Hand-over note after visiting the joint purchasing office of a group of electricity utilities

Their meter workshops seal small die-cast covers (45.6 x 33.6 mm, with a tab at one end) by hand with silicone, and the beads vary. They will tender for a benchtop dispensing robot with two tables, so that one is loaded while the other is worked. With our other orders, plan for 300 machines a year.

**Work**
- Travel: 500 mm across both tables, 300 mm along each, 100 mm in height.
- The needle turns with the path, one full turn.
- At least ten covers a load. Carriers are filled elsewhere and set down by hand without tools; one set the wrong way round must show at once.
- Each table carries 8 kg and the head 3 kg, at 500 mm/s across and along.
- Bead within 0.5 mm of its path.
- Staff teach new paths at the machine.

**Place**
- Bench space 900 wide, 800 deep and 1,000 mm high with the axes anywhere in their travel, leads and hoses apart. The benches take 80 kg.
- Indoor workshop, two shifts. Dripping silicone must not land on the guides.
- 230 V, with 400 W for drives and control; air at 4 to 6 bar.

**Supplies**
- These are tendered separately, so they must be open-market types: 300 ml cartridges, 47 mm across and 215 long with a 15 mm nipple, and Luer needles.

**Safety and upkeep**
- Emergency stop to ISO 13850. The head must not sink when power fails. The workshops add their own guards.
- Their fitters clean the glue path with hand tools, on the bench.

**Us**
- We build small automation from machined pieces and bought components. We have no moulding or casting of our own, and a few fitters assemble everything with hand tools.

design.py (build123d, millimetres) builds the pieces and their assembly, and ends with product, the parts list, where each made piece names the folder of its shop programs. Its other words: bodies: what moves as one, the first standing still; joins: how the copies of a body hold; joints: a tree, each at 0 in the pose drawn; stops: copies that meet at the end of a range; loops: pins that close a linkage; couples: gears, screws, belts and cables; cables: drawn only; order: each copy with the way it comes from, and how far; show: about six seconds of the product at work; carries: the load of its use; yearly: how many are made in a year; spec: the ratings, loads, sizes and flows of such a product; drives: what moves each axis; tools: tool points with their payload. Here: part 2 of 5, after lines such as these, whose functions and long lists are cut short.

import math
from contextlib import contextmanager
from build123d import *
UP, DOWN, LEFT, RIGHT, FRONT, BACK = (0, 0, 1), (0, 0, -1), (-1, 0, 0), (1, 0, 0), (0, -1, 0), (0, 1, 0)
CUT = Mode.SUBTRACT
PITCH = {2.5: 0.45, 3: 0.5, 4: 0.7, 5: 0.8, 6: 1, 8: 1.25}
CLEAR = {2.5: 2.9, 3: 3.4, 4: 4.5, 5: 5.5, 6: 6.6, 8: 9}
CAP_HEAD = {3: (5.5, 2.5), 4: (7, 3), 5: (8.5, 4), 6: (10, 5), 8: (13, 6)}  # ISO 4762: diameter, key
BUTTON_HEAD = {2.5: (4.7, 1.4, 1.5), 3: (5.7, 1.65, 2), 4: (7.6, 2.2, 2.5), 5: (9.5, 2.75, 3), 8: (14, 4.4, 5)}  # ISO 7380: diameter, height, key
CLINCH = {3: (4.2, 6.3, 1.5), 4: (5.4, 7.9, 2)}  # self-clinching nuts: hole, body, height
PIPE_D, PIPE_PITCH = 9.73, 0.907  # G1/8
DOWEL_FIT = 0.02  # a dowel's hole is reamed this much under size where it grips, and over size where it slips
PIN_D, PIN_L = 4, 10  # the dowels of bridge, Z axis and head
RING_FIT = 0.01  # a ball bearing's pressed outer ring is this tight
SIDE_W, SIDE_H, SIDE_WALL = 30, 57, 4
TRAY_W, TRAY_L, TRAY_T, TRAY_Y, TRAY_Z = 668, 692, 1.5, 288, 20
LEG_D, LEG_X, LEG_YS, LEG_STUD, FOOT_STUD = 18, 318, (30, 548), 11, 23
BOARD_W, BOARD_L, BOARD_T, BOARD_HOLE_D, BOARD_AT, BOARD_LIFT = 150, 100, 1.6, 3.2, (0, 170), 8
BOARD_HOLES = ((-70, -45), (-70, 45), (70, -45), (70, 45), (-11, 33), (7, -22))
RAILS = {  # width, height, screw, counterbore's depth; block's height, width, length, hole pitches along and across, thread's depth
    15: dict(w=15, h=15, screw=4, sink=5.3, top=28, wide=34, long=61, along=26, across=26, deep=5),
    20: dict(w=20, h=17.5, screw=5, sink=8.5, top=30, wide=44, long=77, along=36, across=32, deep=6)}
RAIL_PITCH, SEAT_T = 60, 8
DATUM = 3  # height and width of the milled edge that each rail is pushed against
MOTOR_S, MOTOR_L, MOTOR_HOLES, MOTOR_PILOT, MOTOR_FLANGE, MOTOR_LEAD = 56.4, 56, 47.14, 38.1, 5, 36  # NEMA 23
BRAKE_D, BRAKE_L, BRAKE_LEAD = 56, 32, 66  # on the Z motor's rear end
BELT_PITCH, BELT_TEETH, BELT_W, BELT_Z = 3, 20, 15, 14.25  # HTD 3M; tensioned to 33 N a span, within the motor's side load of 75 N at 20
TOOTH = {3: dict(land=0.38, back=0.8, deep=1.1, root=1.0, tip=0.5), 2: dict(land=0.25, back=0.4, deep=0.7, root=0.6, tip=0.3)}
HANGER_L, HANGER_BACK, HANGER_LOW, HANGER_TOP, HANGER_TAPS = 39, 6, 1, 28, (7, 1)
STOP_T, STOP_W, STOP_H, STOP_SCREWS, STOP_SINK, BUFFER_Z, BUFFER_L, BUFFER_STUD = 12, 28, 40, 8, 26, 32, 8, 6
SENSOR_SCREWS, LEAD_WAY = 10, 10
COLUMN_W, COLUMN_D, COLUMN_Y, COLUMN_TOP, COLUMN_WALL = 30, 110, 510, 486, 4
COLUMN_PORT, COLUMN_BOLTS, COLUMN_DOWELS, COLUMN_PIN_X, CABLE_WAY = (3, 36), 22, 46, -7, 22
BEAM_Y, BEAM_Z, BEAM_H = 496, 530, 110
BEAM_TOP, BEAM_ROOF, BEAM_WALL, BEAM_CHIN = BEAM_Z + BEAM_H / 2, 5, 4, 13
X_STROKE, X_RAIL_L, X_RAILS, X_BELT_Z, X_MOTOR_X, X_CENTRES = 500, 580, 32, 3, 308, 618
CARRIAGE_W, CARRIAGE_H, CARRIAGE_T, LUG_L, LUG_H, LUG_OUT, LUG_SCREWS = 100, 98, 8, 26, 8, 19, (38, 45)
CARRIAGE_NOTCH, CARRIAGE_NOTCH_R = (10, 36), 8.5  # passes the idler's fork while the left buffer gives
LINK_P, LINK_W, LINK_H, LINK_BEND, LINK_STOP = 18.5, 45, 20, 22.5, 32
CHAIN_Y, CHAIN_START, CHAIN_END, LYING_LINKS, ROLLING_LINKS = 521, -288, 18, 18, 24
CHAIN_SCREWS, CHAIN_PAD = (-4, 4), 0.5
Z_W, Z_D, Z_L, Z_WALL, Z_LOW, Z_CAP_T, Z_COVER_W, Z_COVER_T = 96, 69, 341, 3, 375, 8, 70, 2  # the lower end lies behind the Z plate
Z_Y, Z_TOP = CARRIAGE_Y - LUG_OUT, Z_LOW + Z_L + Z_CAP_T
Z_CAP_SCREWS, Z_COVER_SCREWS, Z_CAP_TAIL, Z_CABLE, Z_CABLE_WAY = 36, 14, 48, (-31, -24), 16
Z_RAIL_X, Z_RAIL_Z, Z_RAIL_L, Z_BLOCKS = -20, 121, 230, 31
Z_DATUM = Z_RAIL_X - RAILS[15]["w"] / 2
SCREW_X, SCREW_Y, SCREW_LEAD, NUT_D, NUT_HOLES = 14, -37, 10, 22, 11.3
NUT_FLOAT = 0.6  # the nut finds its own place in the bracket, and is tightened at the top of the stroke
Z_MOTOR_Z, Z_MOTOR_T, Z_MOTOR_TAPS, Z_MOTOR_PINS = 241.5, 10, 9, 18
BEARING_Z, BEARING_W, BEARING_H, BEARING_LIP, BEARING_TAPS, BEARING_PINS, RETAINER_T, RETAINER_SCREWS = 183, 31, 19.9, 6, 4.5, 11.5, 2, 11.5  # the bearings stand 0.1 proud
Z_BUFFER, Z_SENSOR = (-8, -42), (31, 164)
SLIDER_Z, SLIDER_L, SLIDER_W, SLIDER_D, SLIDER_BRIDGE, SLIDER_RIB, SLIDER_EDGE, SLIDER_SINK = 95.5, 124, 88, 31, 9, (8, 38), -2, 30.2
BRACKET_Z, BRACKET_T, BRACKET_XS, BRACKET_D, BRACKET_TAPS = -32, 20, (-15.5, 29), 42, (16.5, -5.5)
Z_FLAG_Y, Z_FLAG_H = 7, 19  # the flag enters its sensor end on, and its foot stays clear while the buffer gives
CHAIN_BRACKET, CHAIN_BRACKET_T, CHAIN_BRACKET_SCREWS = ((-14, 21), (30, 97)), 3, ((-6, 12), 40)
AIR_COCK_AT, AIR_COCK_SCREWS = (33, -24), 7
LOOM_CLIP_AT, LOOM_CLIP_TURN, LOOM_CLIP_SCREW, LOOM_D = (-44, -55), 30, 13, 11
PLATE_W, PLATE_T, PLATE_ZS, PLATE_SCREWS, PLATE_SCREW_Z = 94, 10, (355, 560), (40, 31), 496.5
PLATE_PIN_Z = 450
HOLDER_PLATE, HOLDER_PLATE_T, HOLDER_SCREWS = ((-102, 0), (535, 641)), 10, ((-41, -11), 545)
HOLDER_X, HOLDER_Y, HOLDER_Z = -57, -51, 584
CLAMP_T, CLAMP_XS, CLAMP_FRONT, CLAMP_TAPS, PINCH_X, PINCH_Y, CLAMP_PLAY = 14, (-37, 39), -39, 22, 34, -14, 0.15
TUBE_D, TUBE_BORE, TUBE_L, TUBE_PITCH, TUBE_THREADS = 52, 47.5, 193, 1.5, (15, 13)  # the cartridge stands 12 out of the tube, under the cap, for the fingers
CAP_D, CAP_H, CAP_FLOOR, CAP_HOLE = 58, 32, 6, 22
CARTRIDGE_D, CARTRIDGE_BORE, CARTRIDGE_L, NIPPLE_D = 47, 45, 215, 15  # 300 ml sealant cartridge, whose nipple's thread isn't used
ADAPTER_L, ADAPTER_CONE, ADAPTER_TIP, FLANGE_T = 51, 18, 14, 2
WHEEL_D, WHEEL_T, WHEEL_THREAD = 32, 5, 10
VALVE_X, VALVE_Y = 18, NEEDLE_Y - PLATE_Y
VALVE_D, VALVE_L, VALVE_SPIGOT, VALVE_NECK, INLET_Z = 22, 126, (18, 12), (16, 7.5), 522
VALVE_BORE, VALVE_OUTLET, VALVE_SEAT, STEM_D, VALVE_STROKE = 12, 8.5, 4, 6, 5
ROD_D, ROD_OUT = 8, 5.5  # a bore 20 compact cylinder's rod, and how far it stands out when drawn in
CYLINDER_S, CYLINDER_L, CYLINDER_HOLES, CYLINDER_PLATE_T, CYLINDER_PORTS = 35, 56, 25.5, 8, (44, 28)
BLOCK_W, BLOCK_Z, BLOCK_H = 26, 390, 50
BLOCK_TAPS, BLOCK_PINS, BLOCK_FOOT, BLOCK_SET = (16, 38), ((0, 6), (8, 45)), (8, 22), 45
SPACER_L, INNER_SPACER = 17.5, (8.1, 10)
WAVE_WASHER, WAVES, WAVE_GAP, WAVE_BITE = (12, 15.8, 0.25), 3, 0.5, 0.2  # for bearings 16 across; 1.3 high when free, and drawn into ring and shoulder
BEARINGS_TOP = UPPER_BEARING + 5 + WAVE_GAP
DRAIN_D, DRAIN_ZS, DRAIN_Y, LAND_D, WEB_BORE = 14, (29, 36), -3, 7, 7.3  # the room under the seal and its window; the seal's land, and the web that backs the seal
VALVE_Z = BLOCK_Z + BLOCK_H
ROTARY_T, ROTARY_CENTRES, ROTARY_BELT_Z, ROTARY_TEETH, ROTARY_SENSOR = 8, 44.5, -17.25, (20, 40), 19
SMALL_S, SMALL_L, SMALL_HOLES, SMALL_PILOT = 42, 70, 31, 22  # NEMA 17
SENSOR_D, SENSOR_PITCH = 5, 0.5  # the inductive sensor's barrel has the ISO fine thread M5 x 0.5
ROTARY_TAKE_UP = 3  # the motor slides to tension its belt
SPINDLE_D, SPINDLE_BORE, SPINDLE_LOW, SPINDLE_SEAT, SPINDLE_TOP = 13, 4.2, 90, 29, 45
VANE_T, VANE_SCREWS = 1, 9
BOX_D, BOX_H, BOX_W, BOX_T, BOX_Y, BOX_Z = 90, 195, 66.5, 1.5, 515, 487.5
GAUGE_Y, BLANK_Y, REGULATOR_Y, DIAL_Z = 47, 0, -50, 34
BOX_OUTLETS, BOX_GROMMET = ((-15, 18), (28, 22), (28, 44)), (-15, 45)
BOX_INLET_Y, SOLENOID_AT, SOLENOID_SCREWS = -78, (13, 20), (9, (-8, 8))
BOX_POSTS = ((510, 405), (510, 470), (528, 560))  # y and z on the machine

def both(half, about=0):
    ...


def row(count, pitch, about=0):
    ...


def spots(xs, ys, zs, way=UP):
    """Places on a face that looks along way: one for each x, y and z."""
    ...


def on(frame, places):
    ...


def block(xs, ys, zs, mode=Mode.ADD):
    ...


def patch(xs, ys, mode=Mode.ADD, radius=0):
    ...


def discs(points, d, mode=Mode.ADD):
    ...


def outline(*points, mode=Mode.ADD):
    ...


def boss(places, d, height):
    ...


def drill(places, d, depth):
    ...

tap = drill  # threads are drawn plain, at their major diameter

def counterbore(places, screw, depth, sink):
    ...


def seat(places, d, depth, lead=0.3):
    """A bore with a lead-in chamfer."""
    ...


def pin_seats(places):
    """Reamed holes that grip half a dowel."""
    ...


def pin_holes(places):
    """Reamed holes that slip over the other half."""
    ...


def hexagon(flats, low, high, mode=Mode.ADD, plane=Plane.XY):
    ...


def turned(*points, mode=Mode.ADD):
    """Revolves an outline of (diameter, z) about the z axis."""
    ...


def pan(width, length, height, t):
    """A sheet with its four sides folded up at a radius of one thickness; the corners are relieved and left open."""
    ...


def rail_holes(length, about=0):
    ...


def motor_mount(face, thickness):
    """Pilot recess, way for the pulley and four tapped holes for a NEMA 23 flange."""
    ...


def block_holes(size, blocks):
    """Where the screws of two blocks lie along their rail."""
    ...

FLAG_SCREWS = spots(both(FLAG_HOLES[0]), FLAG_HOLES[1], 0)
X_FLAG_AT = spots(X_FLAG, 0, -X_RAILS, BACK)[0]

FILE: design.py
def make_x_carriage():
    with BuildPart() as carriage:
        block(both(CARRIAGE_W / 2), (-CARRIAGE_T, 0), both(CARRIAGE_H / 2))
        with BuildSketch(Plane.XZ):  # four lugs pass above and below the beam's cover
            with GridLocations(CARRIAGE_W - LUG_L, CARRIAGE_H - LUG_H, 2, 2):
                Rectangle(LUG_L, LUG_H)
        extrude(amount=LUG_OUT)
        with BuildSketch(Plane.XZ):
            patch(both(CARRIAGE_NOTCH[0], -CARRIAGE_W / 2), both(CARRIAGE_NOTCH[1] / 2, X_BELT_Z), radius=CARRIAGE_NOTCH_R)
        extrude(amount=CARRIAGE_T, mode=CUT)
        drill(spots(both(RAILS[15]["along"] / 2), -CARRIAGE_T, block_holes(15, X_RAILS), FRONT), CLEAR[4], CARRIAGE_T)
        drill(spots(both(HANGER_TAPS[0]), -CARRIAGE_T, X_BELT_Z - HANGER_TAPS[1], FRONT), CLEAR[4], CARRIAGE_T)
        tap(spots(both(LUG_SCREWS[0]), -LUG_OUT, both(LUG_SCREWS[1]), FRONT), 4, 12)
        tap(on(X_FLAG_AT, FLAG_SCREWS), 3, CARRIAGE_T)
    return carriage.part


# ---------------------------------------------------------------- Z axis

def z_housing_section():
    with BuildSketch() as section:
        patch(both(Z_W / 2), (-Z_D, 0), radius=1.2)
        patch(both(Z_W / 2 - Z_WALL), (-Z_D, -SEAT_T), CUT)
        patch((Z_DATUM - DATUM, Z_DATUM), (-SEAT_T - DATUM, 1 - SEAT_T))
    return section.sketch


BEARING_DOWELS = spots(both(BEARING_PINS, SCREW_X), 0, BEARING_Z + BEARING_H / 2, BACK)
Z_MOTOR_DOWELS = spots(both(Z_MOTOR_PINS, SCREW_X), 0, Z_MOTOR_Z + Z_MOTOR_T / 2, BACK)


def make_z_housing():
    with BuildPart() as housing:
        extrude(z_housing_section(), Z_L)
        tap(spots(both(Z_CAP_SCREWS), -SEAT_T / 2, Z_L) + spots(both(Z_CAP_SCREWS), -SEAT_T / 2, 0, DOWN), 4, 12)
        tap(spots(Z_RAIL_X, 0, rail_holes(Z_RAIL_L, Z_RAIL_Z), BACK), 4, SEAT_T)
        tap(spots(both(SENSOR_SCREWS, Z_SENSOR[0]), 0, Z_SENSOR[1], BACK), 3, SEAT_T)
        drill(spots(both(LUG_SCREWS[0]), 0, both(LUG_SCREWS[1], BEAM_Z - Z_LOW), BACK), CLEAR[4], SEAT_T)
        drill(spots(both(BEARING_TAPS, SCREW_X), 0, BEARING_Z + BEARING_H / 2, BACK), CLEAR[4], SEAT_T)
        drill(spots(both(Z_MOTOR_TAPS, SCREW_X), 0, Z_MOTOR_Z + Z_MOTOR_T / 2, BACK), CLEAR[5], SEAT_T)
        drill(BEARING_DOWELS + Z_MOTOR_DOWELS, PIN_D - DOWEL_FIT, SEAT_T)
    return housing.part


LOOM_CLIP = Pos(*LOOM_CLIP_AT, Z_CAP_T) * Rot(0, 0, LOOM_CLIP_TURN)


def make_z_top_cap():
    with BuildPart() as cap:
        with BuildSketch():
            patch(both(Z_W / 2), (-Z_D, Z_CAP_TAIL), radius=1.2)
        extrude(amount=Z_CAP_T)
        counterbore(spots(both(Z_CAP_SCREWS), -SEAT_T / 2, Z_CAP_T), 4, Z_CAP_T, 4.2)
        drill(spots(*Z_CABLE, Z_CAP_T), Z_CABLE_WAY, Z_CAP_T)
        tap(spots(*CHAIN_BRACKET_SCREWS, Z_CAP_T), 4, Z_CAP_T)
        tap([LOOM_CLIP * Pos(LOOM_CLIP_SCREW, 0, 0)], 5, Z_CAP_T)
        tap(spots(both(AIR_COCK_SCREWS, AIR_COCK_AT[0]), AIR_COCK_AT[1] - 8, Z_CAP_T), 3, Z_CAP_T)
        tap(spots(both(Z_COVER_SCREWS), -Z_D, Z_CAP_T / 2, FRONT), 3, 9)
    return cap.part


def make_z_bottom_cap():
    with BuildPart() as cap:
        with BuildSketch():
            patch(both(Z_W / 2), (-Z_D, 2), radius=1.2)
        extrude(amount=Z_CAP_T)
        counterbore(spots(both(Z_CAP_SCREWS), -SEAT_T / 2, 0, DOWN), 4, Z_CAP_T, 4.2)
        tap(spots(*Z_BUFFER, Z_CAP_T), 4, Z_CAP_T)
        tap(spots(both(Z_COVER_SCREWS), -Z_D, Z_CAP_T / 2, FRONT), 3, 9)
    return cap.part


def make_z_cover():
    with BuildPart() as cover:
        with BuildSketch():
            RectangleRounded(Z_COVER_W, Z_L + 2 * Z_CAP_T, 1)
            discs([(x, z) for x in both(Z_COVER_SCREWS) for z in both((Z_L + Z_CAP_T) / 2)], CLEAR[3], CUT)
        extrude(amount=Z_COVER_T)
    return cover.part


SCREW_REACH = -SCREW_Y - SEAT_T  # from the ball screw's axis to the housing's wall


def make_z_motor_plate():
    with BuildPart() as plate:
        with BuildSketch():
            RectangleRounded(MOTOR_S, 2 * SCREW_REACH, 1)
        extrude(amount=Z_MOTOR_T)
        motor_mount(Pos(0, 0, Z_MOTOR_T), Z_MOTOR_T)
        tap(spots(Z_BUFFER[0] - SCREW_X, Z_BUFFER[1] - SCREW_Y, Z_MOTOR_T), 4, Z_MOTOR_T)
        tap(spots(both(Z_MOTOR_TAPS), SCREW_REACH, Z_MOTOR_T / 2, BACK), 5, 11)
        pin_holes(spots(both(Z_MOTOR_PINS), SCREW_REACH, Z_MOTOR_T / 2, BACK))
    return plate.part


def make_bearing_block():
    with BuildPart() as housing:
        with BuildSketch():
            patch(both(BEARING_W / 2), (-BEARING_W / 2, SCREW_REACH), radius=1)
        extrude(amount=BEARING_H)
        seat(spots(0, 0, BEARING_H), 22, BEARING_H - BEARING_LIP)  # two 708 bearings, H7
        drill(spots(0, 0, BEARING_H), 19, BEARING_H)
        tap(spots(both(RETAINER_SCREWS), both(RETAINER_SCREWS), BEARING_H), 3, 9)
        tap(spots(both(BEARING_TAPS), SCREW_REACH, BEARING_H / 2, BACK), 4, 12)
        pin_holes(spots(both(BEARING_PINS), SCREW_REACH, BEARING_H / 2, BACK))
    return housing.part


def make_bearing_retainer():
    with BuildPart() as retainer:
        with BuildSketch():
            RectangleRounded(BEARING_W, BEARING_W, 2)
            Circle(19 / 2, mode=CUT)
            discs([(x, y) for x in both(RETAINER_SCREWS) for y in both(RETAINER_SCREWS)], CLEAR[3], CUT)
        extrude(amount=RETAINER_T)
    return retainer.part


def make_z_slider():
    half = SLIDER_W / 2
    with BuildPart() as slider:
        with BuildSketch():
            patch((-half, SLIDER_EDGE), (-SLIDER_D, 0))
            patch(both(half), (-SLIDER_D, SLIDER_BRIDGE - SLIDER_D))
            for side in (-1, 1):  # the ribs pass on both sides of the cover
                patch((side * half, side * (half - SLIDER_RIB[0])), (-SLIDER_RIB[1], -SLIDER_D))
        extrude(amount=SLIDER_L / 2, both=True)
        counterbore(spots(both(RAILS[15]["across"] / 2, Z_RAIL_X), -SLIDER_RIB[1], block_holes(15, Z_BLOCKS), FRONT), 4, SLIDER_RIB[1], SLIDER_SINK)
        counterbore(spots([SCREW_X + x for x in BRACKET_TAPS], -SLIDER_D, BRACKET_Z, FRONT), 4, SLIDER_BRIDGE, 4.2)
        tap(spots(both(PLATE_SCREWS[0]), -SLIDER_RIB[1], row(3, PLATE_SCREWS[1], PLATE_SCREW_Z - Z_LOW - SLIDER_Z), FRONT), 4, 10)
        pin_seats(spots(both(PLATE_SCREWS[0]), -SLIDER_RIB[1], PLATE_PIN_Z - Z_LOW - SLIDER_Z, FRONT))
    return slider.part


Z_FLAG_AT = Plane((Z_SENSOR[0] - SCREW_X, Z_FLAG_Y, BRACKET_T / 2), FRONT, UP).location


def make_nut_bracket():
    with BuildPart() as bracket:
        block(BRACKET_XS, both(BRACKET_D / 2), both(BRACKET_T / 2))
        seat(spots(0, 0, -BRACKET_T / 2, DOWN), NUT_D + NUT_FLOAT, BRACKET_T)
        tap(spots(both(NUT_HOLES), both(NUT_HOLES), -BRACKET_T / 2, DOWN), 4, BRACKET_T)
        tap(spots(BRACKET_TAPS, -BRACKET_D / 2, 0, FRONT), 4, 8)
        tap(on(Z_FLAG_AT, FLAG_SCREWS), 3, 8)
    return bracket.part


def make_chain_bracket():
    with BuildPart() as bracket:
        with BuildSketch():
            patch(*CHAIN_BRACKET, radius=2)
        extrude(amount=CHAIN_BRACKET_T)
        drill(spots(*CHAIN_BRACKET_SCREWS, CHAIN_BRACKET_T), CLEAR[4], CHAIN_BRACKET_T)
        tap(spots(CHAIN_END - LINK_P / 2, [CHAIN_Y - Z_Y + y for y in CHAIN_SCREWS], CHAIN_BRACKET_T), 3, CHAIN_BRACKET_T)
    return bracket.part


# ---------------------------------------------------------------- head

def make_z_plate():
    low, high = PLATE_ZS
    with BuildPart() as plate:
        with BuildSketch(Plane.XZ):
            patch(both(PLATE_W / 2), (0, high - low), radius=2)
        extrude(amount=-PLATE_T)
        counterbore(spots(both(PLATE_SCREWS[0]), 0, row(3, PLATE_SCREWS[1], PLATE_SCREW_Z - low), FRONT), 4, PLATE_T, 4.2)
        pin_holes(spots(both(PLATE_SCREWS[0]), PLATE_T, PLATE_PIN_Z - low, BACK))
        drill([spots(VALVE_X + x, PLATE_T, BLOCK_Z + z - low, BACK)[0] for x, z in BLOCK_PINS], PIN_D + DOWEL_FIT, PLATE_T)
        tap(spots(HOLDER_SCREWS[0], 0, HOLDER_SCREWS[1] - low, FRONT), 5, PLATE_T)
        tap(spots(both(31), 0, 80, FRONT), 4, PLATE_T)  # for other valve mounts
        counterbore(spots(VALVE_X, PLATE_T, [BLOCK_Z + z - low for z in BLOCK_TAPS], BACK), 5, PLATE_T, 5.5)
    return plate.part


def make_holder_plate():
    xs, (low, high) = HOLDER_PLATE
    with BuildPart() as plate:
        with BuildSketch(Plane.XZ):
            patch(xs, (0, high - low), radius=2)
        extrude(amount=HOLDER_PLATE_T)
        counterbore(spots(HOLDER_SCREWS[0], -HOLDER_PLATE_T, HOLDER_SCREWS[1] - low, FRONT), 5, HOLDER_PLATE_T, 5.2)
        counterbore(spots((*both(CLAMP_TAPS, HOLDER_X), HOLDER_SCREWS[0][1]), 0, high - low - CLAMP_T / 2, BACK), 5, HOLDER_PLATE_T, 5.5)
    return plate.part


CLAMP_BACK, CLAMP_SLIT = -HOLDER_Y - HOLDER_PLATE_T, 3


def make_holder_clamp():
    left, right = CLAMP_XS
    with BuildPart() as clamp:
        with BuildSketch() as plan:
            outline((left, CLAMP_BACK), (left, CLAMP_FRONT), (7, CLAMP_FRONT), (26, -24), (26, PINCH_Y), (right, PINCH_Y), (right, CLAMP_BACK))
            fillet(plan.vertices().sort_by_distance((26, PINCH_Y, 0))[0], 3.5)
            Circle((TUBE_D + CLAMP_PLAY) / 2, mode=CUT)
            patch((0, right), both(CLAMP_SLIT / 2), CUT)
        extrude(amount=CLAMP_T)
        drill(spots(PINCH_X, PINCH_Y, CLAMP_T / 2, FRONT), CLEAR[4], -PINCH_Y)
        tap(spots(PINCH_X, CLAMP_SLIT / 2, CLAMP_T / 2, FRONT), 4, 14)
        tap(spots(both(CLAMP_TAPS), CLAMP_BACK, CLAMP_T / 2, BACK), 5, 16)
        tap(spots(both(31), 22, CLAMP_T), 4, CLAMP_T)  # for hose clips
    return clamp.part


def make_holder_tube():
    with BuildPart() as tube:
        turned((TUBE_BORE, 0), (TUBE_D - 2, 0), (TUBE_D, 1), (TUBE_D, TUBE_L - 1), (TUBE_D - 2, TUBE_L), (TUBE_BORE, TUBE_L))
    return tube.part


ADAPTER_FLANGE, NIPPLE_BORE, NIPPLE_DEPTH, NIPPLE_LEAD, PIPE_CORE = 28, NIPPLE_D + 0.3, 20, 1, 8.8
CAP_RELIEF = (TUBE_D + 0.6, 4)
CAP_SOCKET, CAP_SHOULDER, CAP_LEAD = CARTRIDGE_D + 0.3, 18, 0.5  # the socket backs the cartridge's wall round the plug's O-ring
CAP_RECESS, CAP_LEDGE = ADAPTER_FLANGE + 0.6, CAP_FLOOR + FLANGE_T  # the ledge, flush with the adapter's flange, carries the cartridge's floor
CAP_INSIDE = ((CAP_SOCKET + 2 * CAP_LEAD, CAP_SHOULDER), (CAP_SOCKET, CAP_SHOULDER - CAP_LEAD), (CAP_SOCKET, CAP_LEDGE), (CAP_RECESS, CAP_LEDGE),
              (CAP_RECESS, CAP_FLOOR), (CAP_HOLE, CAP_FLOOR))


def make_holder_cap():
    with BuildPart() as cap:
        turned((CAP_HOLE, 0), (CAP_D - 2, 0), (CAP_D, 1), (CAP_D, CAP_H - 1), (CAP_D - 2, CAP_H), (TUBE_D, CAP_H), (TUBE_D, CAP_SHOULDER + CAP_RELIEF[1]),
               (CAP_RELIEF[0], CAP_SHOULDER + CAP_RELIEF[1]), (CAP_RELIEF[0], CAP_SHOULDER), *CAP_INSIDE)
    return cap.part


PLUG_L, PLUG_GROOVE, PLUG_TOP = 10, (41, -7, -3.6), FLANGE_T + CAP_FLOOR + WHEEL_T + 0.5  # O-ring 40 x 2.5


def make_air_plug():
    plug_d, spigot, neck = CARTRIDGE_BORE - 0.2, CAP_HOLE - 0.1, FLANGE_T + CAP_FLOOR - 2.5
    with BuildPart() as plug:
        turned((0, -PLUG_L), (plug_d - 2, -PLUG_L), (plug_d, 1 - PLUG_L), (plug_d, PLUG_GROOVE[1]), (PLUG_GROOVE[0], PLUG_GROOVE[1]), (PLUG_GROOVE[0], PLUG_GROOVE[2]),
               (plug_d, PLUG_GROOVE[2]), (plug_d, 0), (spigot, 0), (spigot, neck - 0.5), (spigot - 1, neck),
               (WHEEL_THREAD, neck), (WHEEL_THREAD, PLUG_TOP - 0.6), (WHEEL_THREAD - 1.2, PLUG_TOP), (0, PLUG_TOP))
        drill(spots(0, 0, PLUG_TOP), 5 - PITCH[5], PLUG_TOP + PLUG_L)
        tap(spots(0, 0, PLUG_TOP), 5, 7)
    return plug.part


def make_hand_wheel():
    with BuildPart() as wheel:
        boss([Pos()], WHEEL_D, WHEEL_T)
        with BuildSketch() as gaps:
            Circle(WHEEL_D / 2 - 2.5)
            Circle(7.5, mode=CUT)
            with PolarLocations(0, 2, angular_range=180):
                Rectangle(WHEEL_D, 3, mode=CUT)
            fillet(gaps.vertices(), 2.2)
        extrude(amount=WHEEL_T, mode=CUT)
        tap(spots(0, 0, WHEEL_T), WHEEL_THREAD, WHEEL_T)
    return wheel.part


def make_outlet_adapter():
    shank = CAP_HOLE - 0.1
    with BuildPart() as adapter:
        turned((0, -ADAPTER_L), (ADAPTER_TIP, -ADAPTER_L), (shank, ADAPTER_CONE - ADAPTER_L), (shank, 0), (ADAPTER_FLANGE, 0), (ADAPTER_FLANGE, FLANGE_T), (0, FLANGE_T))
        drill(spots(0, 0, FLANGE_T), PIPE_CORE, ADAPTER_L + FLANGE_T)
        seat(spots(0, 0, FLANGE_T), NIPPLE_BORE, NIPPLE_DEPTH, NIPPLE_LEAD)  # the cartridge's M15 nipple slips in, and the lid presses it on its seal
        tap(spots(0, 0, -ADAPTER_L, DOWN), PIPE_D, 10)
    return adapter.part


# A balanced spool valve. Pushed down, the stem's waist lies in the lower seal and the silicone flows;
# drawn up, the land under the waist shuts that seal and then sucks 37 mm3 back out of the needle.
VALVE_TOP, SEAL_L, LIP_SEAL_D = VALVE_L + VALVE_NECK[1], 5, 14
SPIGOT_GROOVE = (17, *both(2, BLOCK_SET - BLOCK_H))  # for the set screw's point


def make_valve_body():
    spigot, low, (groove, below, above) = VALVE_SPIGOT[0] - 0.03, -VALVE_SPIGOT[1], SPIGOT_GROOVE
    with BuildPart() as body:
        turned((0, low), (spigot - 1, low), (spigot, low + 0.5), (spigot, 0), (VALVE_D, 0), (VALVE_D, VALVE_L), (VALVE_NECK[0] - 1.4, VALVE_L),
               (VALVE_NECK[0] - 1.4, VALVE_L + 1.5), (VALVE_NECK[0], VALVE_L + 1.5), (VALVE_NECK[0], VALVE_TOP - 0.6), (VALVE_NECK[0] - 1.2, VALVE_TOP), (0, VALVE_TOP))
        turned((groove, below), (VALVE_D, below), (VALVE_D, above), (groove, above), mode=CUT)
        drill(spots(0, 0, low, DOWN), VALVE_OUTLET, VALVE_SEAT - low)
        seat(spots(0, 0, VALVE_TOP), VALVE_BORE, VALVE_TOP - VALVE_SEAT)
        seat(spots(0, 0, low, DOWN), LIP_SEAL_D, SEAL_L)
        tap(spots(-VALVE_D / 2, 0, INLET_Z - VALVE_Z, LEFT), PIPE_D, VALVE_D / 2)
    return body.part


CYLINDER_Z = VALVE_Z + VALVE_L + CYLINDER_PLATE_T
GLAND_D, GLAND_L, GLAND_FLOOR, GLAND_BORES = VALVE_BORE - 0.1, 20, 3, (STEM_D + 0.1, ROD_D + 1)
GLAND_Z, SLEEVE_Z = CYLINDER_Z - GLAND_L, VALVE_Z + VALVE_SEAT + SEAL_L
SLEEVE_D, SLEEVE_L, SLEEVE_PORT = 11.5, GLAND_Z - SEAL_L - SLEEVE_Z, 5
STEM_NOSE, STEM_LAND, STEM_WAIST, STEM_TAPER, STEM_LAP = (4.5, 1.3), 4, (3, 9), 2.5, 3.3  # lap: the land's edge over the seal's seat when shut
STEM_STUD, STEM_FLATS = 7, (5, 4)
STEM_Z = VALVE_Z + VALVE_SEAT + STEM_LAP - STEM_LAND
STEM_L = CYLINDER_Z - ROD_OUT - STEM_Z
SPOOL = ((STEM_NOSE[0], 0), (STEM_D, STEM_NOSE[1]), (STEM_D, STEM_LAND), (STEM_WAIST[0], STEM_LAND + STEM_TAPER),
         (STEM_WAIST[0], STEM_LAND + STEM_WAIST[1] - STEM_TAPER), (STEM_D, STEM_LAND + STEM_WAIST[1]))
STEM_FLAT_Z = STEM_L - 1 - STEM_FLATS[1] / 2


def make_valve_stem():
    with BuildPart() as stem:
        turned((0, 0), *SPOOL, (STEM_D, STEM_L), (3, STEM_L), (3, STEM_L + 1.5), (4, STEM_L + 1.5),
               (4, STEM_L + STEM_STUD - 0.5), (3, STEM_L + STEM_STUD), (0, STEM_L + STEM_STUD))
        for side in (-1, 1):
            block(both(STEM_D), (side * STEM_FLATS[0] / 2, side * STEM_D), both(STEM_FLATS[1] / 2, STEM_FLAT_Z), CUT)
    return stem.part


def make_valve_sleeve():
    with BuildPart() as sleeve:  # keeps the two seals apart; one of its four ports always faces the inlet
        turned((VALVE_OUTLET, 0), (SLEEVE_D, 0), (SLEEVE_D, SLEEVE_L), (VALVE_OUTLET, SLEEVE_L))
        drill(spots(SLEEVE_D / 2, 0, INLET_Z - SLEEVE_Z, RIGHT) + spots(0, SLEEVE_D / 2, INLET_Z - SLEEVE_Z, BACK), SLEEVE_PORT, SLEEVE_D)
    return sleeve.part


def make_stem_gland():
    with BuildPart() as gland:  # backs the upper seal, guides the stem and leaves room for the cylinder's rod
        turned((0, 0), (GLAND_D - 0.6, 0), (GLAND_D, 0.3), (GLAND_D, GLAND_L), (0, GLAND_L))
        drill(spots(0, 0, GLAND_L), GLAND_BORES[0], GLAND_L)
        drill(spots(0, 0, GLAND_L), GLAND_BORES[1], GLAND_L - GLAND_FLOOR)
    return gland.part


def make_cylinder_plate():
    with BuildPart() as plate:
        with BuildSketch():
            RectangleRounded(CYLINDER_S, CYLINDER_S, 2)
        extrude(amount=CYLINDER_PLATE_T)
        tap(spots(0, 0, CYLINDER_PLATE_T), VALVE_NECK[0], CYLINDER_PLATE_T)
        tap(spots(both(CYLINDER_HOLES / 2), both(CYLINDER_HOLES / 2), CYLINDER_PLATE_T), 4, CYLINDER_PLATE_T)
    return plate.part


def make_spindle_block():
    with BuildPart() as housing:
        with BuildSketch():
            patch(both(BLOCK_W / 2), (-BLOCK_W / 2, -VALVE_Y), radius=1)
        extrude(amount=BLOCK_H)
        seat(spots(0, 0, BLOCK_H), VALVE_SPIGOT[0], VALVE_SPIGOT[1] + 0.05)  # its floor backs the spindle's seal
        drill(spots(0, 0, BLOCK_H), WEB_BORE, BLOCK_H)
        seat(spots(0, 0, 0, DOWN), 16, BEARINGS_TOP)  # both 688 bearings, H7; a wave washer under the shoulder preloads them against the rotary plate
        drill(spots(0, 0, 0, DOWN), DRAIN_D, DRAIN_ZS[1])
        block(both(BLOCK_W), (-BLOCK_W, DRAIN_Y), DRAIN_ZS, CUT)  # what passes the seal comes out here, above the bearings
        pin_seats([spots(x, -VALVE_Y, z, BACK)[0] for x, z in BLOCK_PINS])
        tap(spots(0, -VALVE_Y, BLOCK_TAPS, BACK), 5, 16)
        tap(spots(both(BLOCK_FOOT[0]), BLOCK_FOOT[1], 0, DOWN), 4, 12)
        tap(spots(BLOCK_W / 2, 0, BLOCK_SET, RIGHT), 4, BLOCK_W / 2)
    return housing.part


def make_wave_washer():
    bore, outside, strip = WAVE_WASHER
    rise = WAVE_GAP + 2 * WAVE_BITE - strip
    with BuildPart() as wave:
        for phase in range(0, 361, 30):
            low = rise * (1 - math.cos(math.radians(phase))) / 2 - WAVE_BITE
            with BuildSketch(Plane.XZ.rotated((0, 0, phase / WAVES))):
                patch((bore / 2, outside / 2), (low, low + strip))
        loft()
    with BuildPart() as washer:
        with PolarLocations(0, WAVES):
            add(wave.part)
    return washer.part


def make_inner_spacer():
    bore, outside = INNER_SPACER
    with BuildPart() as spacer:
        turned((bore, 0), (outside, 0), (outside, SPACER_L), (bore, SPACER_L))
    return spacer.part


def make_rotary_plate():
    with BuildPart() as plate:
        with BuildSketch() as plan:
            patch(both(SMALL_S / 2 + 2, -ROTARY_CENTRES), (-SMALL_S / 2 - 1, -VALVE_Y - 1))
            patch((-ROTARY_CENTRES, ROTARY_SENSOR + 5), (-BLOCK_W / 2, -VALVE_Y - 1))
            fillet(plan.vertices(), 3.5)
            with Locations((-ROTARY_CENTRES, 0)):
                SlotCenterToCenter(ROTARY_TAKE_UP, SMALL_PILOT + 0.2, mode=CUT)
                with GridLocations(SMALL_HOLES, SMALL_HOLES, 2, 2):
                    SlotCenterToCenter(ROTARY_TAKE_UP, 3.5, mode=CUT)
        extrude(amount=-ROTARY_T)
        drill([Pos()], 14, ROTARY_T)
        counterbore(spots(both(BLOCK_FOOT[0]), BLOCK_FOOT[1], -ROTARY_T, DOWN), 4, ROTARY_T, 4.2)
        tap(spots(ROTARY_SENSOR, 0, 0), SENSOR_D, ROTARY_T)
    return plate.part


SPINDLE_THREAD, SPINDLE_PITCH, SPINDLE_FLAT = (BEARINGS_TOP - 0.5, BEARINGS_TOP + 5.5), 0.75, (4.5, (0.5, 7.5))  # M8 for the nut; the pulley's flat
JOURNAL_D, PULLEY_SEAT_D = 8, 9.98  # 688 bearings, g6: they slip on

SPINDLE_END = ((LAND_D - 1, SPINDLE_TOP), (LAND_D, SPINDLE_TOP - 1.2), (LAND_D, SPINDLE_THREAD[1]), (JOURNAL_D, SPINDLE_THREAD[1] - 0.5), (JOURNAL_D, 0),
               (PULLEY_SEAT_D, 0), (PULLEY_SEAT_D, -SPINDLE_SEAT))


def make_needle_spindle():
    with BuildPart() as spindle:
        turned((SPINDLE_BORE, SPINDLE_TOP), *SPINDLE_END, (SPINDLE_D, -SPINDLE_SEAT), (SPINDLE_D, 1 - SPINDLE_LOW), (SPINDLE_D - 2, -SPINDLE_LOW), (SPINDLE_BORE, -SPINDLE_LOW))
        tap(spots(0, 0, -SPINDLE_LOW, DOWN), 5, 8)
        block(both(5), (SPINDLE_FLAT[0], 6), [z - SPINDLE_SEAT for z in SPINDLE_FLAT[1]], CUT)
    return spindle.part


def make_home_vane():
    with BuildPart() as vane:
        with BuildSketch():
            Circle(13)
            patch((0, ROTARY_SENSOR + 2), both(3), radius=1)
            Circle(5.2, mode=CUT)
            discs([(0, y) for y in both(VANE_SCREWS)], CLEAR[2.5], CUT)
        extrude(amount=VANE_T)
    return vane.part


BOX_DIALS = [spots(-BOX_D / 2, y, DIAL_Z, LEFT)[0] for y in (GAUGE_Y, BLANK_Y, REGULATOR_Y)]
BOX_UNIONS = [spots(x, BOX_H / 2, z, BACK)[0] for x, z in BOX_OUTLETS] + spots(BOX_D / 2, BOX_INLET_Y, DIAL_Z, RIGHT)
BOX_CABLE = spots(BOX_GROMMET[0], BOX_H / 2, BOX_GROMMET[1], BACK)
BOX_SCREWS = [spots(y - BOX_Y, z - BOX_Z, 0, DOWN)[0] for y, z in BOX_POSTS]


def make_air_box():
    with BuildPart() as box:
        pan(BOX_D, BOX_H, BOX_W, BOX_T)
        for dial, d in zip(BOX_DIALS, (38.4, 10, 28.4)):
            drill([dial], d, BOX_T)
        drill(BOX_UNIONS, 10.3, BOX_T)
        drill(BOX_CABLE, 12, BOX_T)
        drill(BOX_SCREWS, CLEAR[4], BOX_T)
        drill(on(Pos(SOLENOID_AT), spots(*SOLENOID_SCREWS, 0, DOWN)), CLEAR[3], BOX_T)
    return box.part


def make_motion_board():
    with BuildPart() as board:
        with BuildSketch():
            Rectangle(BOARD_W, BOARD_L)
            discs(BOARD_HOLES, BOARD_HOLE_D, CUT)
        extrude(amount=BOARD_T)
    return board.part


# ---------------------------------------------------------------- standard parts

def make_cap_screw(d, length):
    head, key = CAP_HEAD[d]
    with BuildPart() as screw:
        turned((0, -length), (0.8 * d, -length), (d, 0.1 * d - length), (d, 0), (head, 0), (head, 0.9 * d), (0.9 * head, d), (0, d))
        hexagon(key, 0.45 * d, d, CUT)
    return screw.part


def make_button_screw(d, length):
    head, high, key = BUTTON_HEAD[d]
    with BuildPart() as screw:
        turned((0, -length), (0.8 * d, -length), (d, 0.1 * d - length), (d, 0), (head, 0), (head, 0.2 * high), (0.8 * head, 0.7 * high), (0.5 * head, high), (0, high))
        hexagon(key, 0.4 * high, high, CUT)
    return screw.part


def make_set_screw(d, length):
    with BuildPart() as screw:
        turned((0, -length), (0.7 * d, -length), (d, 0.15 * d - length), (d, 0), (0, 0))
        hexagon(d / 2, -0.4 * length, 0, CUT)
    return screw.part


def make_dowel(d, length):
    with BuildPart() as pin:
        boss([Pos()], d, length)
        chamfer(pin.edges().filter_by(GeomType.CIRCLE), 0.1 * d)
    return pin.part


def make_nut(d, flats, height):
    with BuildPart() as nut:
        hexagon(flats, 0, height)
        tap(spots(0, 0, height), d, height)
    return nut.part


def make_nyloc_nut(d, flats, height, collar):
    with BuildPart() as nut:
        hexagon(flats, 0, height)
        turned((0, height), (0.94 * flats, height), (0.8 * flats, height + collar), (0, height + collar))
        tap(spots(0, 0, 0, DOWN), d, height + collar)
    return nut.part


def make_clinch_nut(d):
    shank, body, height = CLINCH[d]
    with BuildPart() as nut:
        turned((d, -0.9), (shank, -0.9), (shank, 0), (body, 0), (body, height), (d, height))
    return nut.part


def make_earth_stud():
    with BuildPart() as stud:
        turned((0, 0), (4, 0), (4, 9.5), (3.1, 10), (0, 10))
    return stud.part


TAG_T, TAG_END, TOOTHED_T = 0.8, (14, 0, 1.9), 0.5


def make_earth_tag():
    with BuildPart() as tag:
        with BuildSketch():
            Circle(4)
            patch((0, 9), both(1.5))
            Circle(2.15, mode=CUT)
        extrude(amount=TAG_T)
        boss(spots(*TAG_END, LEFT), 3.6, 7)
    return tag.part


def make_grooved_pin():
    with BuildPart() as pin:
        turned((0, 0), (4, 0), (5.08, 1.5), (5.08, 11), (5, 11.5), (5, 13.5), (4, 14), (0, 14))
        with BuildSketch():
            with PolarLocations(2.5, 3):
                outline((-0.5, 0), (0.2, -0.3), (0.2, 0.3))
        extrude(amount=11.5, mode=CUT)
    return pin.part


def make_ring(bore, outside, height):
    with BuildPart() as ring:
        turned((bore, 0), (outside, 0), (outside, height), (bore, height))
    return ring.part


def make_standoff(d, flats, length, stud):
    with BuildPart() as standoff:
        hexagon(flats, 0, length)
        boss(spots(0, 0, 0, DOWN), d, stud)
        tap(spots(0, 0, length), d, min(2 * d, length - 0.7))
    return standoff.part


def make_o_ring():
    with BuildPart() as ring:
        with BuildSketch(Plane.XZ):
            with Locations(((PLUG_GROOVE[0] + CARTRIDGE_BORE) / 4, 0)):
                Circle(1.25)
        revolve(axis=Axis.Z)
    return ring.part


def make_rubber_foot():
    with BuildPart() as foot:
        turned((0, 0), (34, 0), (40, TRAY_Z - 3), (40, TRAY_Z), (8, TRAY_Z), (8, TRAY_Z + FOOT_STUD), (0, TRAY_Z + FOOT_STUD))
    return foot.part


def make_buffer(d):
    with BuildPart() as buffer:
        turned((0, -BUFFER_STUD), (4, -BUFFER_STUD), (4, 0), (d, 0), (d - 1, BUFFER_L), (0, BUFFER_L))
    return buffer.part


# ---------------------------------------------------------------- bought drive parts

def rail_section(size, play=0.0):
    w, h = RAILS[size]["w"] / 2 + play, RAILS[size]["h"]
    with BuildSketch(Plane.YZ) as section:
        outline((0, 0), (w, 0), (w, 0.35 * h), (w - 1.8, 0.5 * h), (w - 1.8, 0.65 * h), (w, 0.8 * h), (w, h + play), (0, h + play))
        mirror(about=Plane.YZ)
    return section.sketch


def make_rail(size, length):
    rail = RAILS[size]
    with BuildPart() as bar:
        extrude(rail_section(size), length / 2, both=True)
        counterbore(spots(rail_holes(length), 0, rail["h"]), rail["screw"], rail["h"], rail["sink"])
    return bar.part


def block_taps(size):
    return spots(both(RAILS[size]["along"] / 2), both(RAILS[size]["across"] / 2), RAILS[size]["top"])


def make_rail_block(size):
    rail = RAILS[size]
    with BuildPart() as runner:
        block(both(0.33 * rail["long"]), both(rail["wide"] / 2), (4.5, rail["top"]))
        block(both(rail["long"] / 2), both(rail["wide"] / 2 - 0.5), (4.5, rail["top"] - 1))  # end caps and wipers
        extrude(rail_section(size, 0.04), rail["long"], both=True, mode=CUT)
        tap(block_taps(size), rail["screw"], rail["deep"])
    return runner.part


def motor_case(side, length, pilot, pilot_height, shaft):
    with BuildSketch() as plan:
        Rectangle(side, side)
        chamfer(plan.vertices(), 3)
    extrude(plan.sketch, -length)
    boss([Pos()], pilot, pilot_height)
    drill(spots(0, 0, pilot_height), shaft + 0.1, 28.4 + pilot_height)


def motor_shaft(d, length):
    with BuildPart() as shaft:
        turned((0, -28.3), (d, -28.3), (d, length - 0.5), (d - 1, length), (0, length))
        block(both(d), (d / 2 - 0.5, d), (6, length), CUT)
    return shaft.part


MOTOR_SCREWS = spots(both(MOTOR_HOLES / 2), both(MOTOR_HOLES / 2), -MOTOR_FLANGE, DOWN)
SMALL_TAPS = spots(both(SMALL_HOLES / 2), both(SMALL_HOLES / 2), 0)


def stepper_case():
    motor_case(MOTOR_S, MOTOR_L, MOTOR_PILOT, 1.6, 8)
    with BuildSketch(Plane.XY.offset(-MOTOR_FLANGE)) as corners:  # room for the screws' heads
        with GridLocations(MOTOR_HOLES + 10, MOTOR_HOLES + 10, 2, 2):
            RectangleRounded(19.6, 19.6, 4.8)
    extrude(corners.sketch, -MOTOR_L, mode=CUT)
    drill(MOTOR_SCREWS, 5.1, MOTOR_FLANGE)
    block(both(8), (-MOTOR_S / 2 - 1.5, 0), both(4, -MOTOR_LEAD))  # keyed socket


def make_stepper_motor():
    with BuildPart() as motor:
        stepper_case()
    return motor.part


def make_stepper_shaft():
    return motor_shaft(8, 30)


def make_brake_motor():
    with BuildPart() as motor:
        stepper_case()
        boss(spots(0, 0, -MOTOR_L, DOWN), BRAKE_D, BRAKE_L)
        block(both(4), (-MOTOR_S / 2 - 1.5, 0), both(3, -BRAKE_LEAD))  # the brake's keyed socket
    return motor.part


def make_brake_motor_shaft():
    return motor_shaft(8, 21)


def make_rotary_motor():
    with BuildPart() as motor:
        motor_case(SMALL_S, SMALL_L, SMALL_PILOT, 2, 5)
        tap(SMALL_TAPS, 3, 4.5)
        boss(spots(0, 0, 14 - SMALL_L, DOWN), 36, 15)  # the encoder's cap
        block(both(9), (0, SMALL_S / 2 + 7), both(6, 13 - SMALL_L))  # cable hood, with its two sunk screws
        drill(spots(both(5.5), SMALL_S / 2 + 7, 11 - SMALL_L, BACK), 3.5, 1.5)
    return motor.part


def make_case_screw():
    with BuildPart() as head:
        turned((0, 0), (5, 0), (5, 0.6), (3.5, 1.4), (0, 1.4))
        hexagon(2, 0.4, 1.4, CUT)
    return head.part


def make_rotary_shaft():
    return motor_shaft(5, 24)


def toothed_wheel(pitch, teeth, low, face, flange):
    """Teeth between two flanges; a groove lies half a pitch from the y axis."""
    tooth = TOOTH[pitch]
    r = pitch * teeth / (2 * math.pi) - tooth["land"]
    with BuildSketch(Plane.XY.offset(low + 1)) as plan:
        Circle(r)
        with PolarLocations(r, teeth, 90 + 180 / teeth):
            outline((0.2, -tooth["root"] - 0.15), (0.2, tooth["root"] + 0.15), (-tooth["deep"] - 0.1, tooth["tip"]), (-tooth["deep"] - 0.1, -tooth["tip"]), mode=CUT)
    extrude(plan.sketch, face)
    boss(spots(0, 0, (low, low + 1 + face)), flange, 1)


HUB_L, HUB_SET = 7, 3.5


def hub_taps(hub):
    return spots(0, hub / 2, HUB_SET, BACK) + spots(hub / 2, 0, HUB_SET, RIGHT)


def pulley(pitch, teeth, face, flange, hub, bore, taps=()):
    with BuildPart() as wheel:
        boss([Pos()], hub, HUB_L)
        toothed_wheel(pitch, teeth, HUB_L, face, flange)
        drill(spots(0, 0, 0, DOWN), bore, HUB_L + face + 2)
        tap(hub_taps(hub), 3, (hub - bore) / 2 + 0.8)
        if taps:
            tap(taps, 2.5, 6)
    return wheel.part


VANE_TAPS = spots(0, both(VANE_SCREWS), HUB_L + 9.5)


def make_drive_pulley():
    return pulley(BELT_PITCH, BELT_TEETH, BELT_W + 1.5, 23, 16, 8)


def make_rotary_pulley():
    return pulley(2, ROTARY_TEETH[0], 7.5, 16, 14, 5)


def make_spindle_pulley():
    return pulley(2, ROTARY_TEETH[1], 7.5, 28, 26, 10, VANE_TAPS)


IDLER_L = BELT_W + 3.5


def make_idler():
    with BuildPart() as idler:
        toothed_wheel(BELT_PITCH, BELT_TEETH, 0, IDLER_L - 2, 23)
        drill(spots(0, 0, IDLER_L), 9.5, IDLER_L)
        drill(spots(0, 0, IDLER_L) + spots(0, 0, 0, DOWN), 11 - RING_FIT, 5)
    return idler.part


def make_belt(pitch, teeth, centres, width):
    """An endless toothed belt round two wheels on the x axis."""
    tooth, (r1, r2) = TOOTH[pitch], (n * pitch / (2 * math.pi) for n in teeth)
    lean = math.asin((r1 - r2) / centres)
    run, wrap = centres * math.cos(lean), r2 * (math.pi - 2 * lean)
    length = 2 * run + wrap + r1 * (math.pi + 2 * lean)
    count = round(length / pitch)

    def point(s, out):
        if s <= run:
            return (r1 + out) * math.sin(lean) + s * math.cos(lean), (r1 + out) * math.cos(lean) - s * math.sin(lean)
        if s <= run + wrap:
            a = math.pi / 2 - lean - (s - run) / r2
            return centres + (r2 + out) * math.cos(a), (r2 + out) * math.sin(a)
        if s <= 2 * run + wrap:
            x, y = point(2 * run + wrap - s, out)
            return x, -y
        a = lean - math.pi / 2 - (s - 2 * run - wrap) / r1
        return (r1 + out) * math.cos(a), (r1 + out) * math.sin(a)

    flanks = ((-tooth["root"], 0), (-tooth["tip"], tooth["deep"]), (tooth["tip"], tooth["deep"]), (tooth["root"], 0))
    a, b = point(0, tooth["back"]), point(run, tooth["back"])
    with BuildLine() as back:
        Line(a, b)
        ThreePointArc(b, (centres + r2 + tooth["back"], 0), (b[0], -b[1]))
        Line((b[0], -b[1]), (a[0], -a[1]))
        ThreePointArc((a[0], -a[1]), (-r1 - tooth["back"], 0), a)
    inside = Wire.make_polygon([point((k + 0.5) * length / count + u, -tooth["land"] - deep) for k in range(count) for u, deep in flanks])
    with BuildPart() as belt:
        extrude(Face(back.wire(), [inside]), width, dir=UP, clean=False)
    return belt.part


SCREW_L, SCREW_THREAD, SCREW_END = 175, (13, 22), 37  # from the shoulder under the bearings


def make_ball_screw():
    with BuildPart() as screw:
        turned((0, -SCREW_L), (11, -SCREW_L), (12, 0.5 - SCREW_L), (12, 0), (8, 0), (8, SCREW_THREAD[1]), (6, SCREW_THREAD[1]), (6, SCREW_END), (0, SCREW_END))
    return screw.part


def make_ball_nut():
    with BuildPart() as nut:
        with BuildSketch():
            Circle(21)
            Rectangle(30, 42, mode=Mode.INTERSECT)
        extrude(amount=-8)
        boss([Pos()], NUT_D, 27)
        drill(spots(0, 0, 27), 12.06, 35)
        drill(spots(both(NUT_HOLES), both(NUT_HOLES), 0), CLEAR[4], 8)
    return nut.part


def make_coupling():
    with BuildPart() as coupling:
        turned((6, 0), (20, 0), (20, 9), (17, 9), (17, 16), (20, 16), (20, 25), (8, 25), (8, 12.5), (6, 12.5))
        for low, high in ((0, 8), (17, 25)):  # slit hubs with their clamp screws
            block((0, 11), both(0.4), (low, high), CUT)
            boss(spots(6.5, 5, (low + high) / 2, FRONT), 3, 10)
            boss(spots(6.5, -5, (low + high) / 2, FRONT), 5, 2.5)
    return coupling.part


LINK_CHEEK = 1.9
LINK_INNER = LINK_W / 2 - 2 * LINK_CHEEK - 0.2
CHAIN_LANES = {  # each cable's and tube's place across the chain, and its diameter
    "Z motor": (-10, -3, 5), "Z brake": (-5, -3, 3), "Z home": (-15, -3, 2.5), "R motor": (0, -3, 5), "R encoder": (6, -3, 4), "R home": (11, -3, 2.5),
    "cartridge air": (-5, 4, 4), "open air": (0, 4, 4), "shut air": (5, 4, 4)}


def make_chain_grip():
    with BuildPart() as grip:
        with BuildSketch(Plane.YZ.offset(LINK_P / 2)):
            patch(both(LINK_INNER + 0.2), (-6.6, 8), radius=1)
            for y, z, d in CHAIN_LANES.values():
                discs([(y, z)], d, CUT)
                patch(both(0.2, y), (z, math.copysign(LINK_H, z)), CUT)  # slit: a lead goes in with its plug on
        extrude(amount=2.5, both=True)
    return grip.part


LOOM_Z, CLIP_T = LOOM_D / 2 + 2.4, 1.6


def make_loom_clip():
    with BuildPart() as clip:
        with BuildSketch(Plane.XZ):
            discs([(0, LOOM_Z)], LOOM_D + 4.6)
            patch((0, LOOM_CLIP_SCREW + 6), (0, CLIP_T))
            discs([(0, LOOM_Z)], LOOM_D, CUT)
        extrude(amount=6, both=True)
        drill(spots(LOOM_CLIP_SCREW, 0, CLIP_T), 5.3, CLIP_T)
    return clip.part


TIE_Z, TIE_ROOM = 498, 5.4


def make_cable_tie():
    with BuildPart() as tie:
        with BuildSketch():
            with Locations((0, -TIE_ROOM / 2)):
                SlotCenterToCenter(TIE_ROOM, VALVE_D + 2, rotation=90)
                SlotCenterToCenter(TIE_ROOM, VALVE_D, rotation=90, mode=CUT)
        extrude(amount=1.25, both=True)
        block(both(2.3), (VALVE_D / 2 + 0.2, VALVE_D / 2 + 4), both(2.3))
    return tie.part


LOOM_TIE_D = 9


def make_loom_tie():
    with BuildPart() as tie:
        turned((LOOM_TIE_D, -1.25), (LOOM_TIE_D + 2, -1.25), (LOOM_TIE_D + 2, 1.25), (LOOM_TIE_D, 1.25))
        block(both(2.3), (LOOM_TIE_D / 2 + 0.2, LOOM_TIE_D / 2 + 4), both(2.3))
    return tie.part


def chain_link(end):
    r, half, cheek, inner = LINK_H / 2, LINK_W / 2, LINK_CHEEK, LINK_INNER
    with BuildPart() as link:
        with BuildSketch(Plane.XZ.offset(inner)):
            with Locations((LINK_P / 2, 0)):
                SlotCenterToCenter(LINK_P, LINK_H)
        extrude(amount=half - inner)
        for start, x in ((inner + cheek, 0), (inner, LINK_P)):  # each end is halved to lap the next link
            with BuildSketch(Plane.XZ.offset(start)):
                discs([(x, 0)], LINK_H + 0.4)
                patch(both(4.6, x), both(r + 1))
            extrude(amount=cheek + 0.2, mode=CUT)
        boss(spots(0, -inner, 0, FRONT), 5, half - inner - 0.3)
        drill(spots(LINK_P, -half, 0, FRONT), 5.1, cheek)
        mirror(about=Plane.XZ)
        for xs, zs in (((0.4, LINK_P - 0.4), (-r, 1.5 - r)), ((3, LINK_P - 3), (r - 1.8, r)))[:1 if end else 2]:  # closed back, and the bar inside the bend
            block(xs, both(inner - 0.2), zs)
            block((6.5, LINK_P - 6.5), both(inner + 1), zs)
        if end:
            block((0.4, LINK_P - 0.4), both(inner - 0.2), (-r - CHAIN_PAD, -r))
            drill(spots(LINK_P / 2, CHAIN_SCREWS, 0), CLEAR[3], LINK_H)
    return link.part


def make_chain_link():
    return chain_link(False)


def make_chain_end():
    return chain_link(True)


# ---------------------------------------------------------------- bought glue and air parts

def make_cartridge():
    with BuildPart() as cartridge:
        turned((10, -16), (NIPPLE_D, -16), (NIPPLE_D, 0), (CARTRIDGE_D, 0), (CARTRIDGE_D, CARTRIDGE_L), (CARTRIDGE_BORE, CARTRIDGE_L), (CARTRIDGE_BORE, 2), (10, 2))
    return cartridge.part


def make_cartridge_piston():
    with BuildPart() as piston:
        turned((0, 0), (CARTRIDGE_BORE, 0), (CARTRIDGE_BORE, 12), (CARTRIDGE_BORE - 2, 12), (CARTRIDGE_BORE - 2, 1.5), (0, 1.5))
    return piston.part


ELBOW_TOP = HOLDER_Z + CAP_FLOOR - ADAPTER_L - INLET_Z
HOSE_BORE, HOSE_D, HOSE_FROM, HOSE_L = 9, 12, 9, 50


def make_glue_elbow():
    with BuildPart() as elbow:
        block(both(7), both(7), (-7, ELBOW_TOP - 2))
        boss([Pos()], PIPE_D, ELBOW_TOP + 7)
        boss(spots(0, 0, 0, RIGHT), HOSE_BORE + 0.4, 28)
        drill(spots(0, 0, ELBOW_TOP + 7), 6.5, ELBOW_TOP + 11)
        drill(spots(28, 0, 0, RIGHT), 6, 28)
    return elbow.part


def make_hose_barb():
    with BuildPart() as barb:
        turned((0, -5), (PIPE_D, -5), (PIPE_D, 1), (HOSE_BORE + 0.4, 1), (HOSE_BORE + 0.4, 22), (HOSE_BORE - 1, 25), (0, 25))
        hexagon(14, 0, 6)
        drill(spots(0, 0, 25), 6, 31)
    return barb.part


def make_hose_clamp():
    with BuildPart() as clamp:
        turned((HOSE_D - 0.3, -4), (HOSE_D + 1.3, -4), (HOSE_D + 1.3, 4), (HOSE_D - 0.3, 4))
        block((HOSE_D / 2, HOSE_D / 2 + 6.5), both(5), both(3.5))
        boss(spots(HOSE_D / 2 + 3.5, -8, 0, BACK), 5, 19)
    return clamp.part


def make_luer_adapter():
    with BuildPart() as adapter:  # ISO 80369-7: 6% taper in a locking collar
        turned((2, 5), (5, 5), (5, 0), (10, 0), (10, -11), (7.8, -11), (7.8, -4), (4.45, -4), (3.97, -12), (2, -12))
    return adapter.part


NEEDLE_L = 47


def make_needle():
    with BuildPart() as needle:
        turned((4.36, -5.5), (7.8, -5.5), (7.8, -8), (6.2, -8), (5.5, -18), (2.6, -23), (1.6, -23), (1.6, -NEEDLE_L), (1.1, -NEEDLE_L), (1.1, -20), (3.76, -15.5))
    return needle.part


CYLINDER_TAPS = spots(0, -CYLINDER_S / 2, CYLINDER_PORTS, FRONT)
PISTON_ZS = (36, 41)


def make_valve_cylinder():
    with BuildPart() as cylinder:
        with BuildSketch():
            RectangleRounded(CYLINDER_S, CYLINDER_S, 3)
            with PolarLocations(CYLINDER_S / 2, 4):  # sensor grooves
                with GridLocations(1, 15, 1, 2):
                    Rectangle(3, 2.5, mode=CUT)
        extrude(amount=CYLINDER_L)
        counterbore(spots(both(CYLINDER_HOLES / 2), both(CYLINDER_HOLES / 2), CYLINDER_L), 4, CYLINDER_L, 3)
        drill(spots(0, 0, CYLINDER_L), 22, 1.5)
        drill(spots(0, 0, 0, DOWN), ROD_D + 0.06, PISTON_ZS[1])
        drill(spots(0, 0, PISTON_ZS[1]), 20, PISTON_ZS[1] - PISTON_ZS[0] + VALVE_STROKE)
        tap(CYLINDER_TAPS, 5, 5)
        boss(spots(0, -CYLINDER_S / 2, 11, FRONT), 11, 2.5)  # breather
    return cylinder.part


def make_cylinder_rod():
    with BuildPart() as rod:
        turned((0, -ROD_OUT), (ROD_D, -ROD_OUT), (ROD_D, PISTON_ZS[0]), (19.9, PISTON_ZS[0]), (19.9, PISTON_ZS[1]), (0, PISTON_ZS[1]))
        for side in (-1, 1):  # spanner flats
            block(both(ROD_D), (3 * side, ROD_D * side), (-ROD_OUT, 4 - ROD_OUT), CUT)
        tap(spots(0, 0, -ROD_OUT, DOWN), 4, 9)
    return rod.part


def make_air_elbow():
    with BuildPart() as elbow:
        turned((0, -4), (5, -4), (5, 0), (8, 0), (8, 3), (9.4, 3), (9.4, 14.5), (0, 14.5))
        boss(spots(0, 0, 9, BACK), 10, 15)
        drill(spots(0, 15, 9, BACK), 4, 14)
        drill(spots(0, 15, 9, BACK), 6, 5)
        drill(spots(0, 0, -4, DOWN), 2.5, 14)
    return elbow.part


def make_elbow_collar():
    with BuildPart() as collar:
        turned((4, -5), (6, -5), (6, 1), (11, 1), (11, 3), (4, 3))
    return collar.part


def make_air_fitting():
    with BuildPart() as fitting:
        turned((2.5, -4), (5, -4), (5, 0), (8.5, 0), (8.5, 9), (6, 9), (6, 10.5), (10, 10.5), (10, 12), (4, 12), (4, 2), (2.5, 2))
    return fitting.part


def make_air_union():
    with BuildPart() as union:
        turned((0, -14), (10, -14), (10, 11), (7, 11), (7, 13), (11, 13), (11, 15), (0, 15))
        hexagon(12, 0, 5)
        drill(spots(0, 0, 15), 4.05, 29)
    return union.part


def make_air_cock():
    with BuildPart() as cock:
        block(both(11), (-14, 16), (0, 24))
        fillet(cock.edges().filter_by(Axis.Z), 2)
        boss(spots(6, 9, 24) + spots(0, 16, 12, BACK), 10, 8)
        boss(spots(0, -14, 12, FRONT), 8, 9)
        drill(spots(6, 9, 32) + spots(0, 24, 12, BACK), 4, 8)
        drill(spots(both(AIR_COCK_SCREWS), -8, 24), CLEAR[3], 24)
    return cock.part


def make_cock_knob():
    with BuildPart() as knob:
        with BuildSketch():
            Circle(10)
            outline((0, 0), (-9.6, 2), (-10, -9), (1, -9.8))
        extrude(amount=14)
        drill(spots(0, 0, 0, DOWN), 8, 9)
    return knob.part


def make_gauge():
    with BuildPart() as gauge:
        turned((0, -34), (10, -34), (10, -22), (38, -22), (38, 0), (43, 0), (43, 2), (39, 5), (34, 5), (34, 1), (0, 1))
        boss(spots(0, 0, 1), 3, 2.6)
        with BuildSketch(Plane.XY.offset(2.6)):  # the pointer
            outline((4, 7), (5.5, 6), (-8, -11.5))
        extrude(amount=0.6)
    return gauge.part


def make_gauge_dial():
    with BuildPart() as dial:
        turned((3, 0), (34, 0), (34, 1), (3, 1))
        with BuildSketch(Plane.XY.offset(1)):  # a tick for each bar
            with PolarLocations(14, 11, -135, 270, endpoint=True):
                Rectangle(3.5, 0.6)
        extrude(amount=-0.2, mode=CUT)
    return dial.part


def make_regulator():
    with BuildPart() as regulator:
        block(both(17), both(17), (-BOX_T - 32, -BOX_T))
        turned((0, -BOX_T), (28, -BOX_T), (28, 8), (21, 8), (21, 22), (0, 22))
        with BuildSketch(Plane.XY.offset(22)):
            Circle(12)
            with PolarLocations(12.3, 12):
                Circle(1.2, mode=CUT)
        extrude(amount=17)
    return regulator.part


def make_blank_plug():
    with BuildPart() as plug:
        turned((0, -5), (9, -5), (10.8, -BOX_T), (10, -BOX_T), (10, 0), (13.5, 0), (12, 1.6), (0, 2))
    return plug.part


def make_lip_seal(shaft, bore):
    """Drawn free: its lip is tight on the shaft, its back in the bore."""
    with BuildPart() as seal:
        turned((shaft + 0.6, 0), (bore + 0.4, 0), (bore + 0.4, SEAL_L), (shaft + 0.6, SEAL_L), *[(shaft - 0.4, z) for z in both(-0.5, SEAL_L / 2)])
    return seal.part


BUSHES = {"Lead": (LEAD_WAY, SEAT_T), "Column": (CABLE_WAY, SIDE_W + COLUMN_WALL), "Beam": (CABLE_WAY, BEAM_WALL), "Z": (Z_CABLE_WAY, Z_CAP_T)}


def make_cable_bush(hole, wall):
    with BuildPart() as bush:
        turned((hole - 1.4, -wall - 1.5), (hole - 0.4, -wall - 1.5), (hole + 0.7, -wall - 0.1), (hole, -wall - 0.1), (hole, 0), (hole + 3, 0), (hole + 3, 1), (hole - 1.4, 1))
    return bush.part


def make_grommet():
    with BuildPart() as grommet:
        turned((5, -BOX_T - 1.5), (16, -BOX_T - 1.5), (16, -BOX_T), (12, -BOX_T), (12, 0), (16.5, 0), (15, 1.8), (5, 1.8))
    return grommet.part


SOLENOID_W, SOLENOID_T, SOLENOID_LEAD = 27, 18, (0, -44, 35)
SOLENOID_OUTLETS, SOLENOID_SUPPLY = spots(-SOLENOID_W / 2, both(9.5), SOLENOID_T / 2, LEFT), spots(SOLENOID_W / 2, 0, SOLENOID_T / 2, RIGHT)
SOLENOID_EXHAUSTS = spots(SOLENOID_W / 2, both(16), SOLENOID_T / 2, RIGHT)
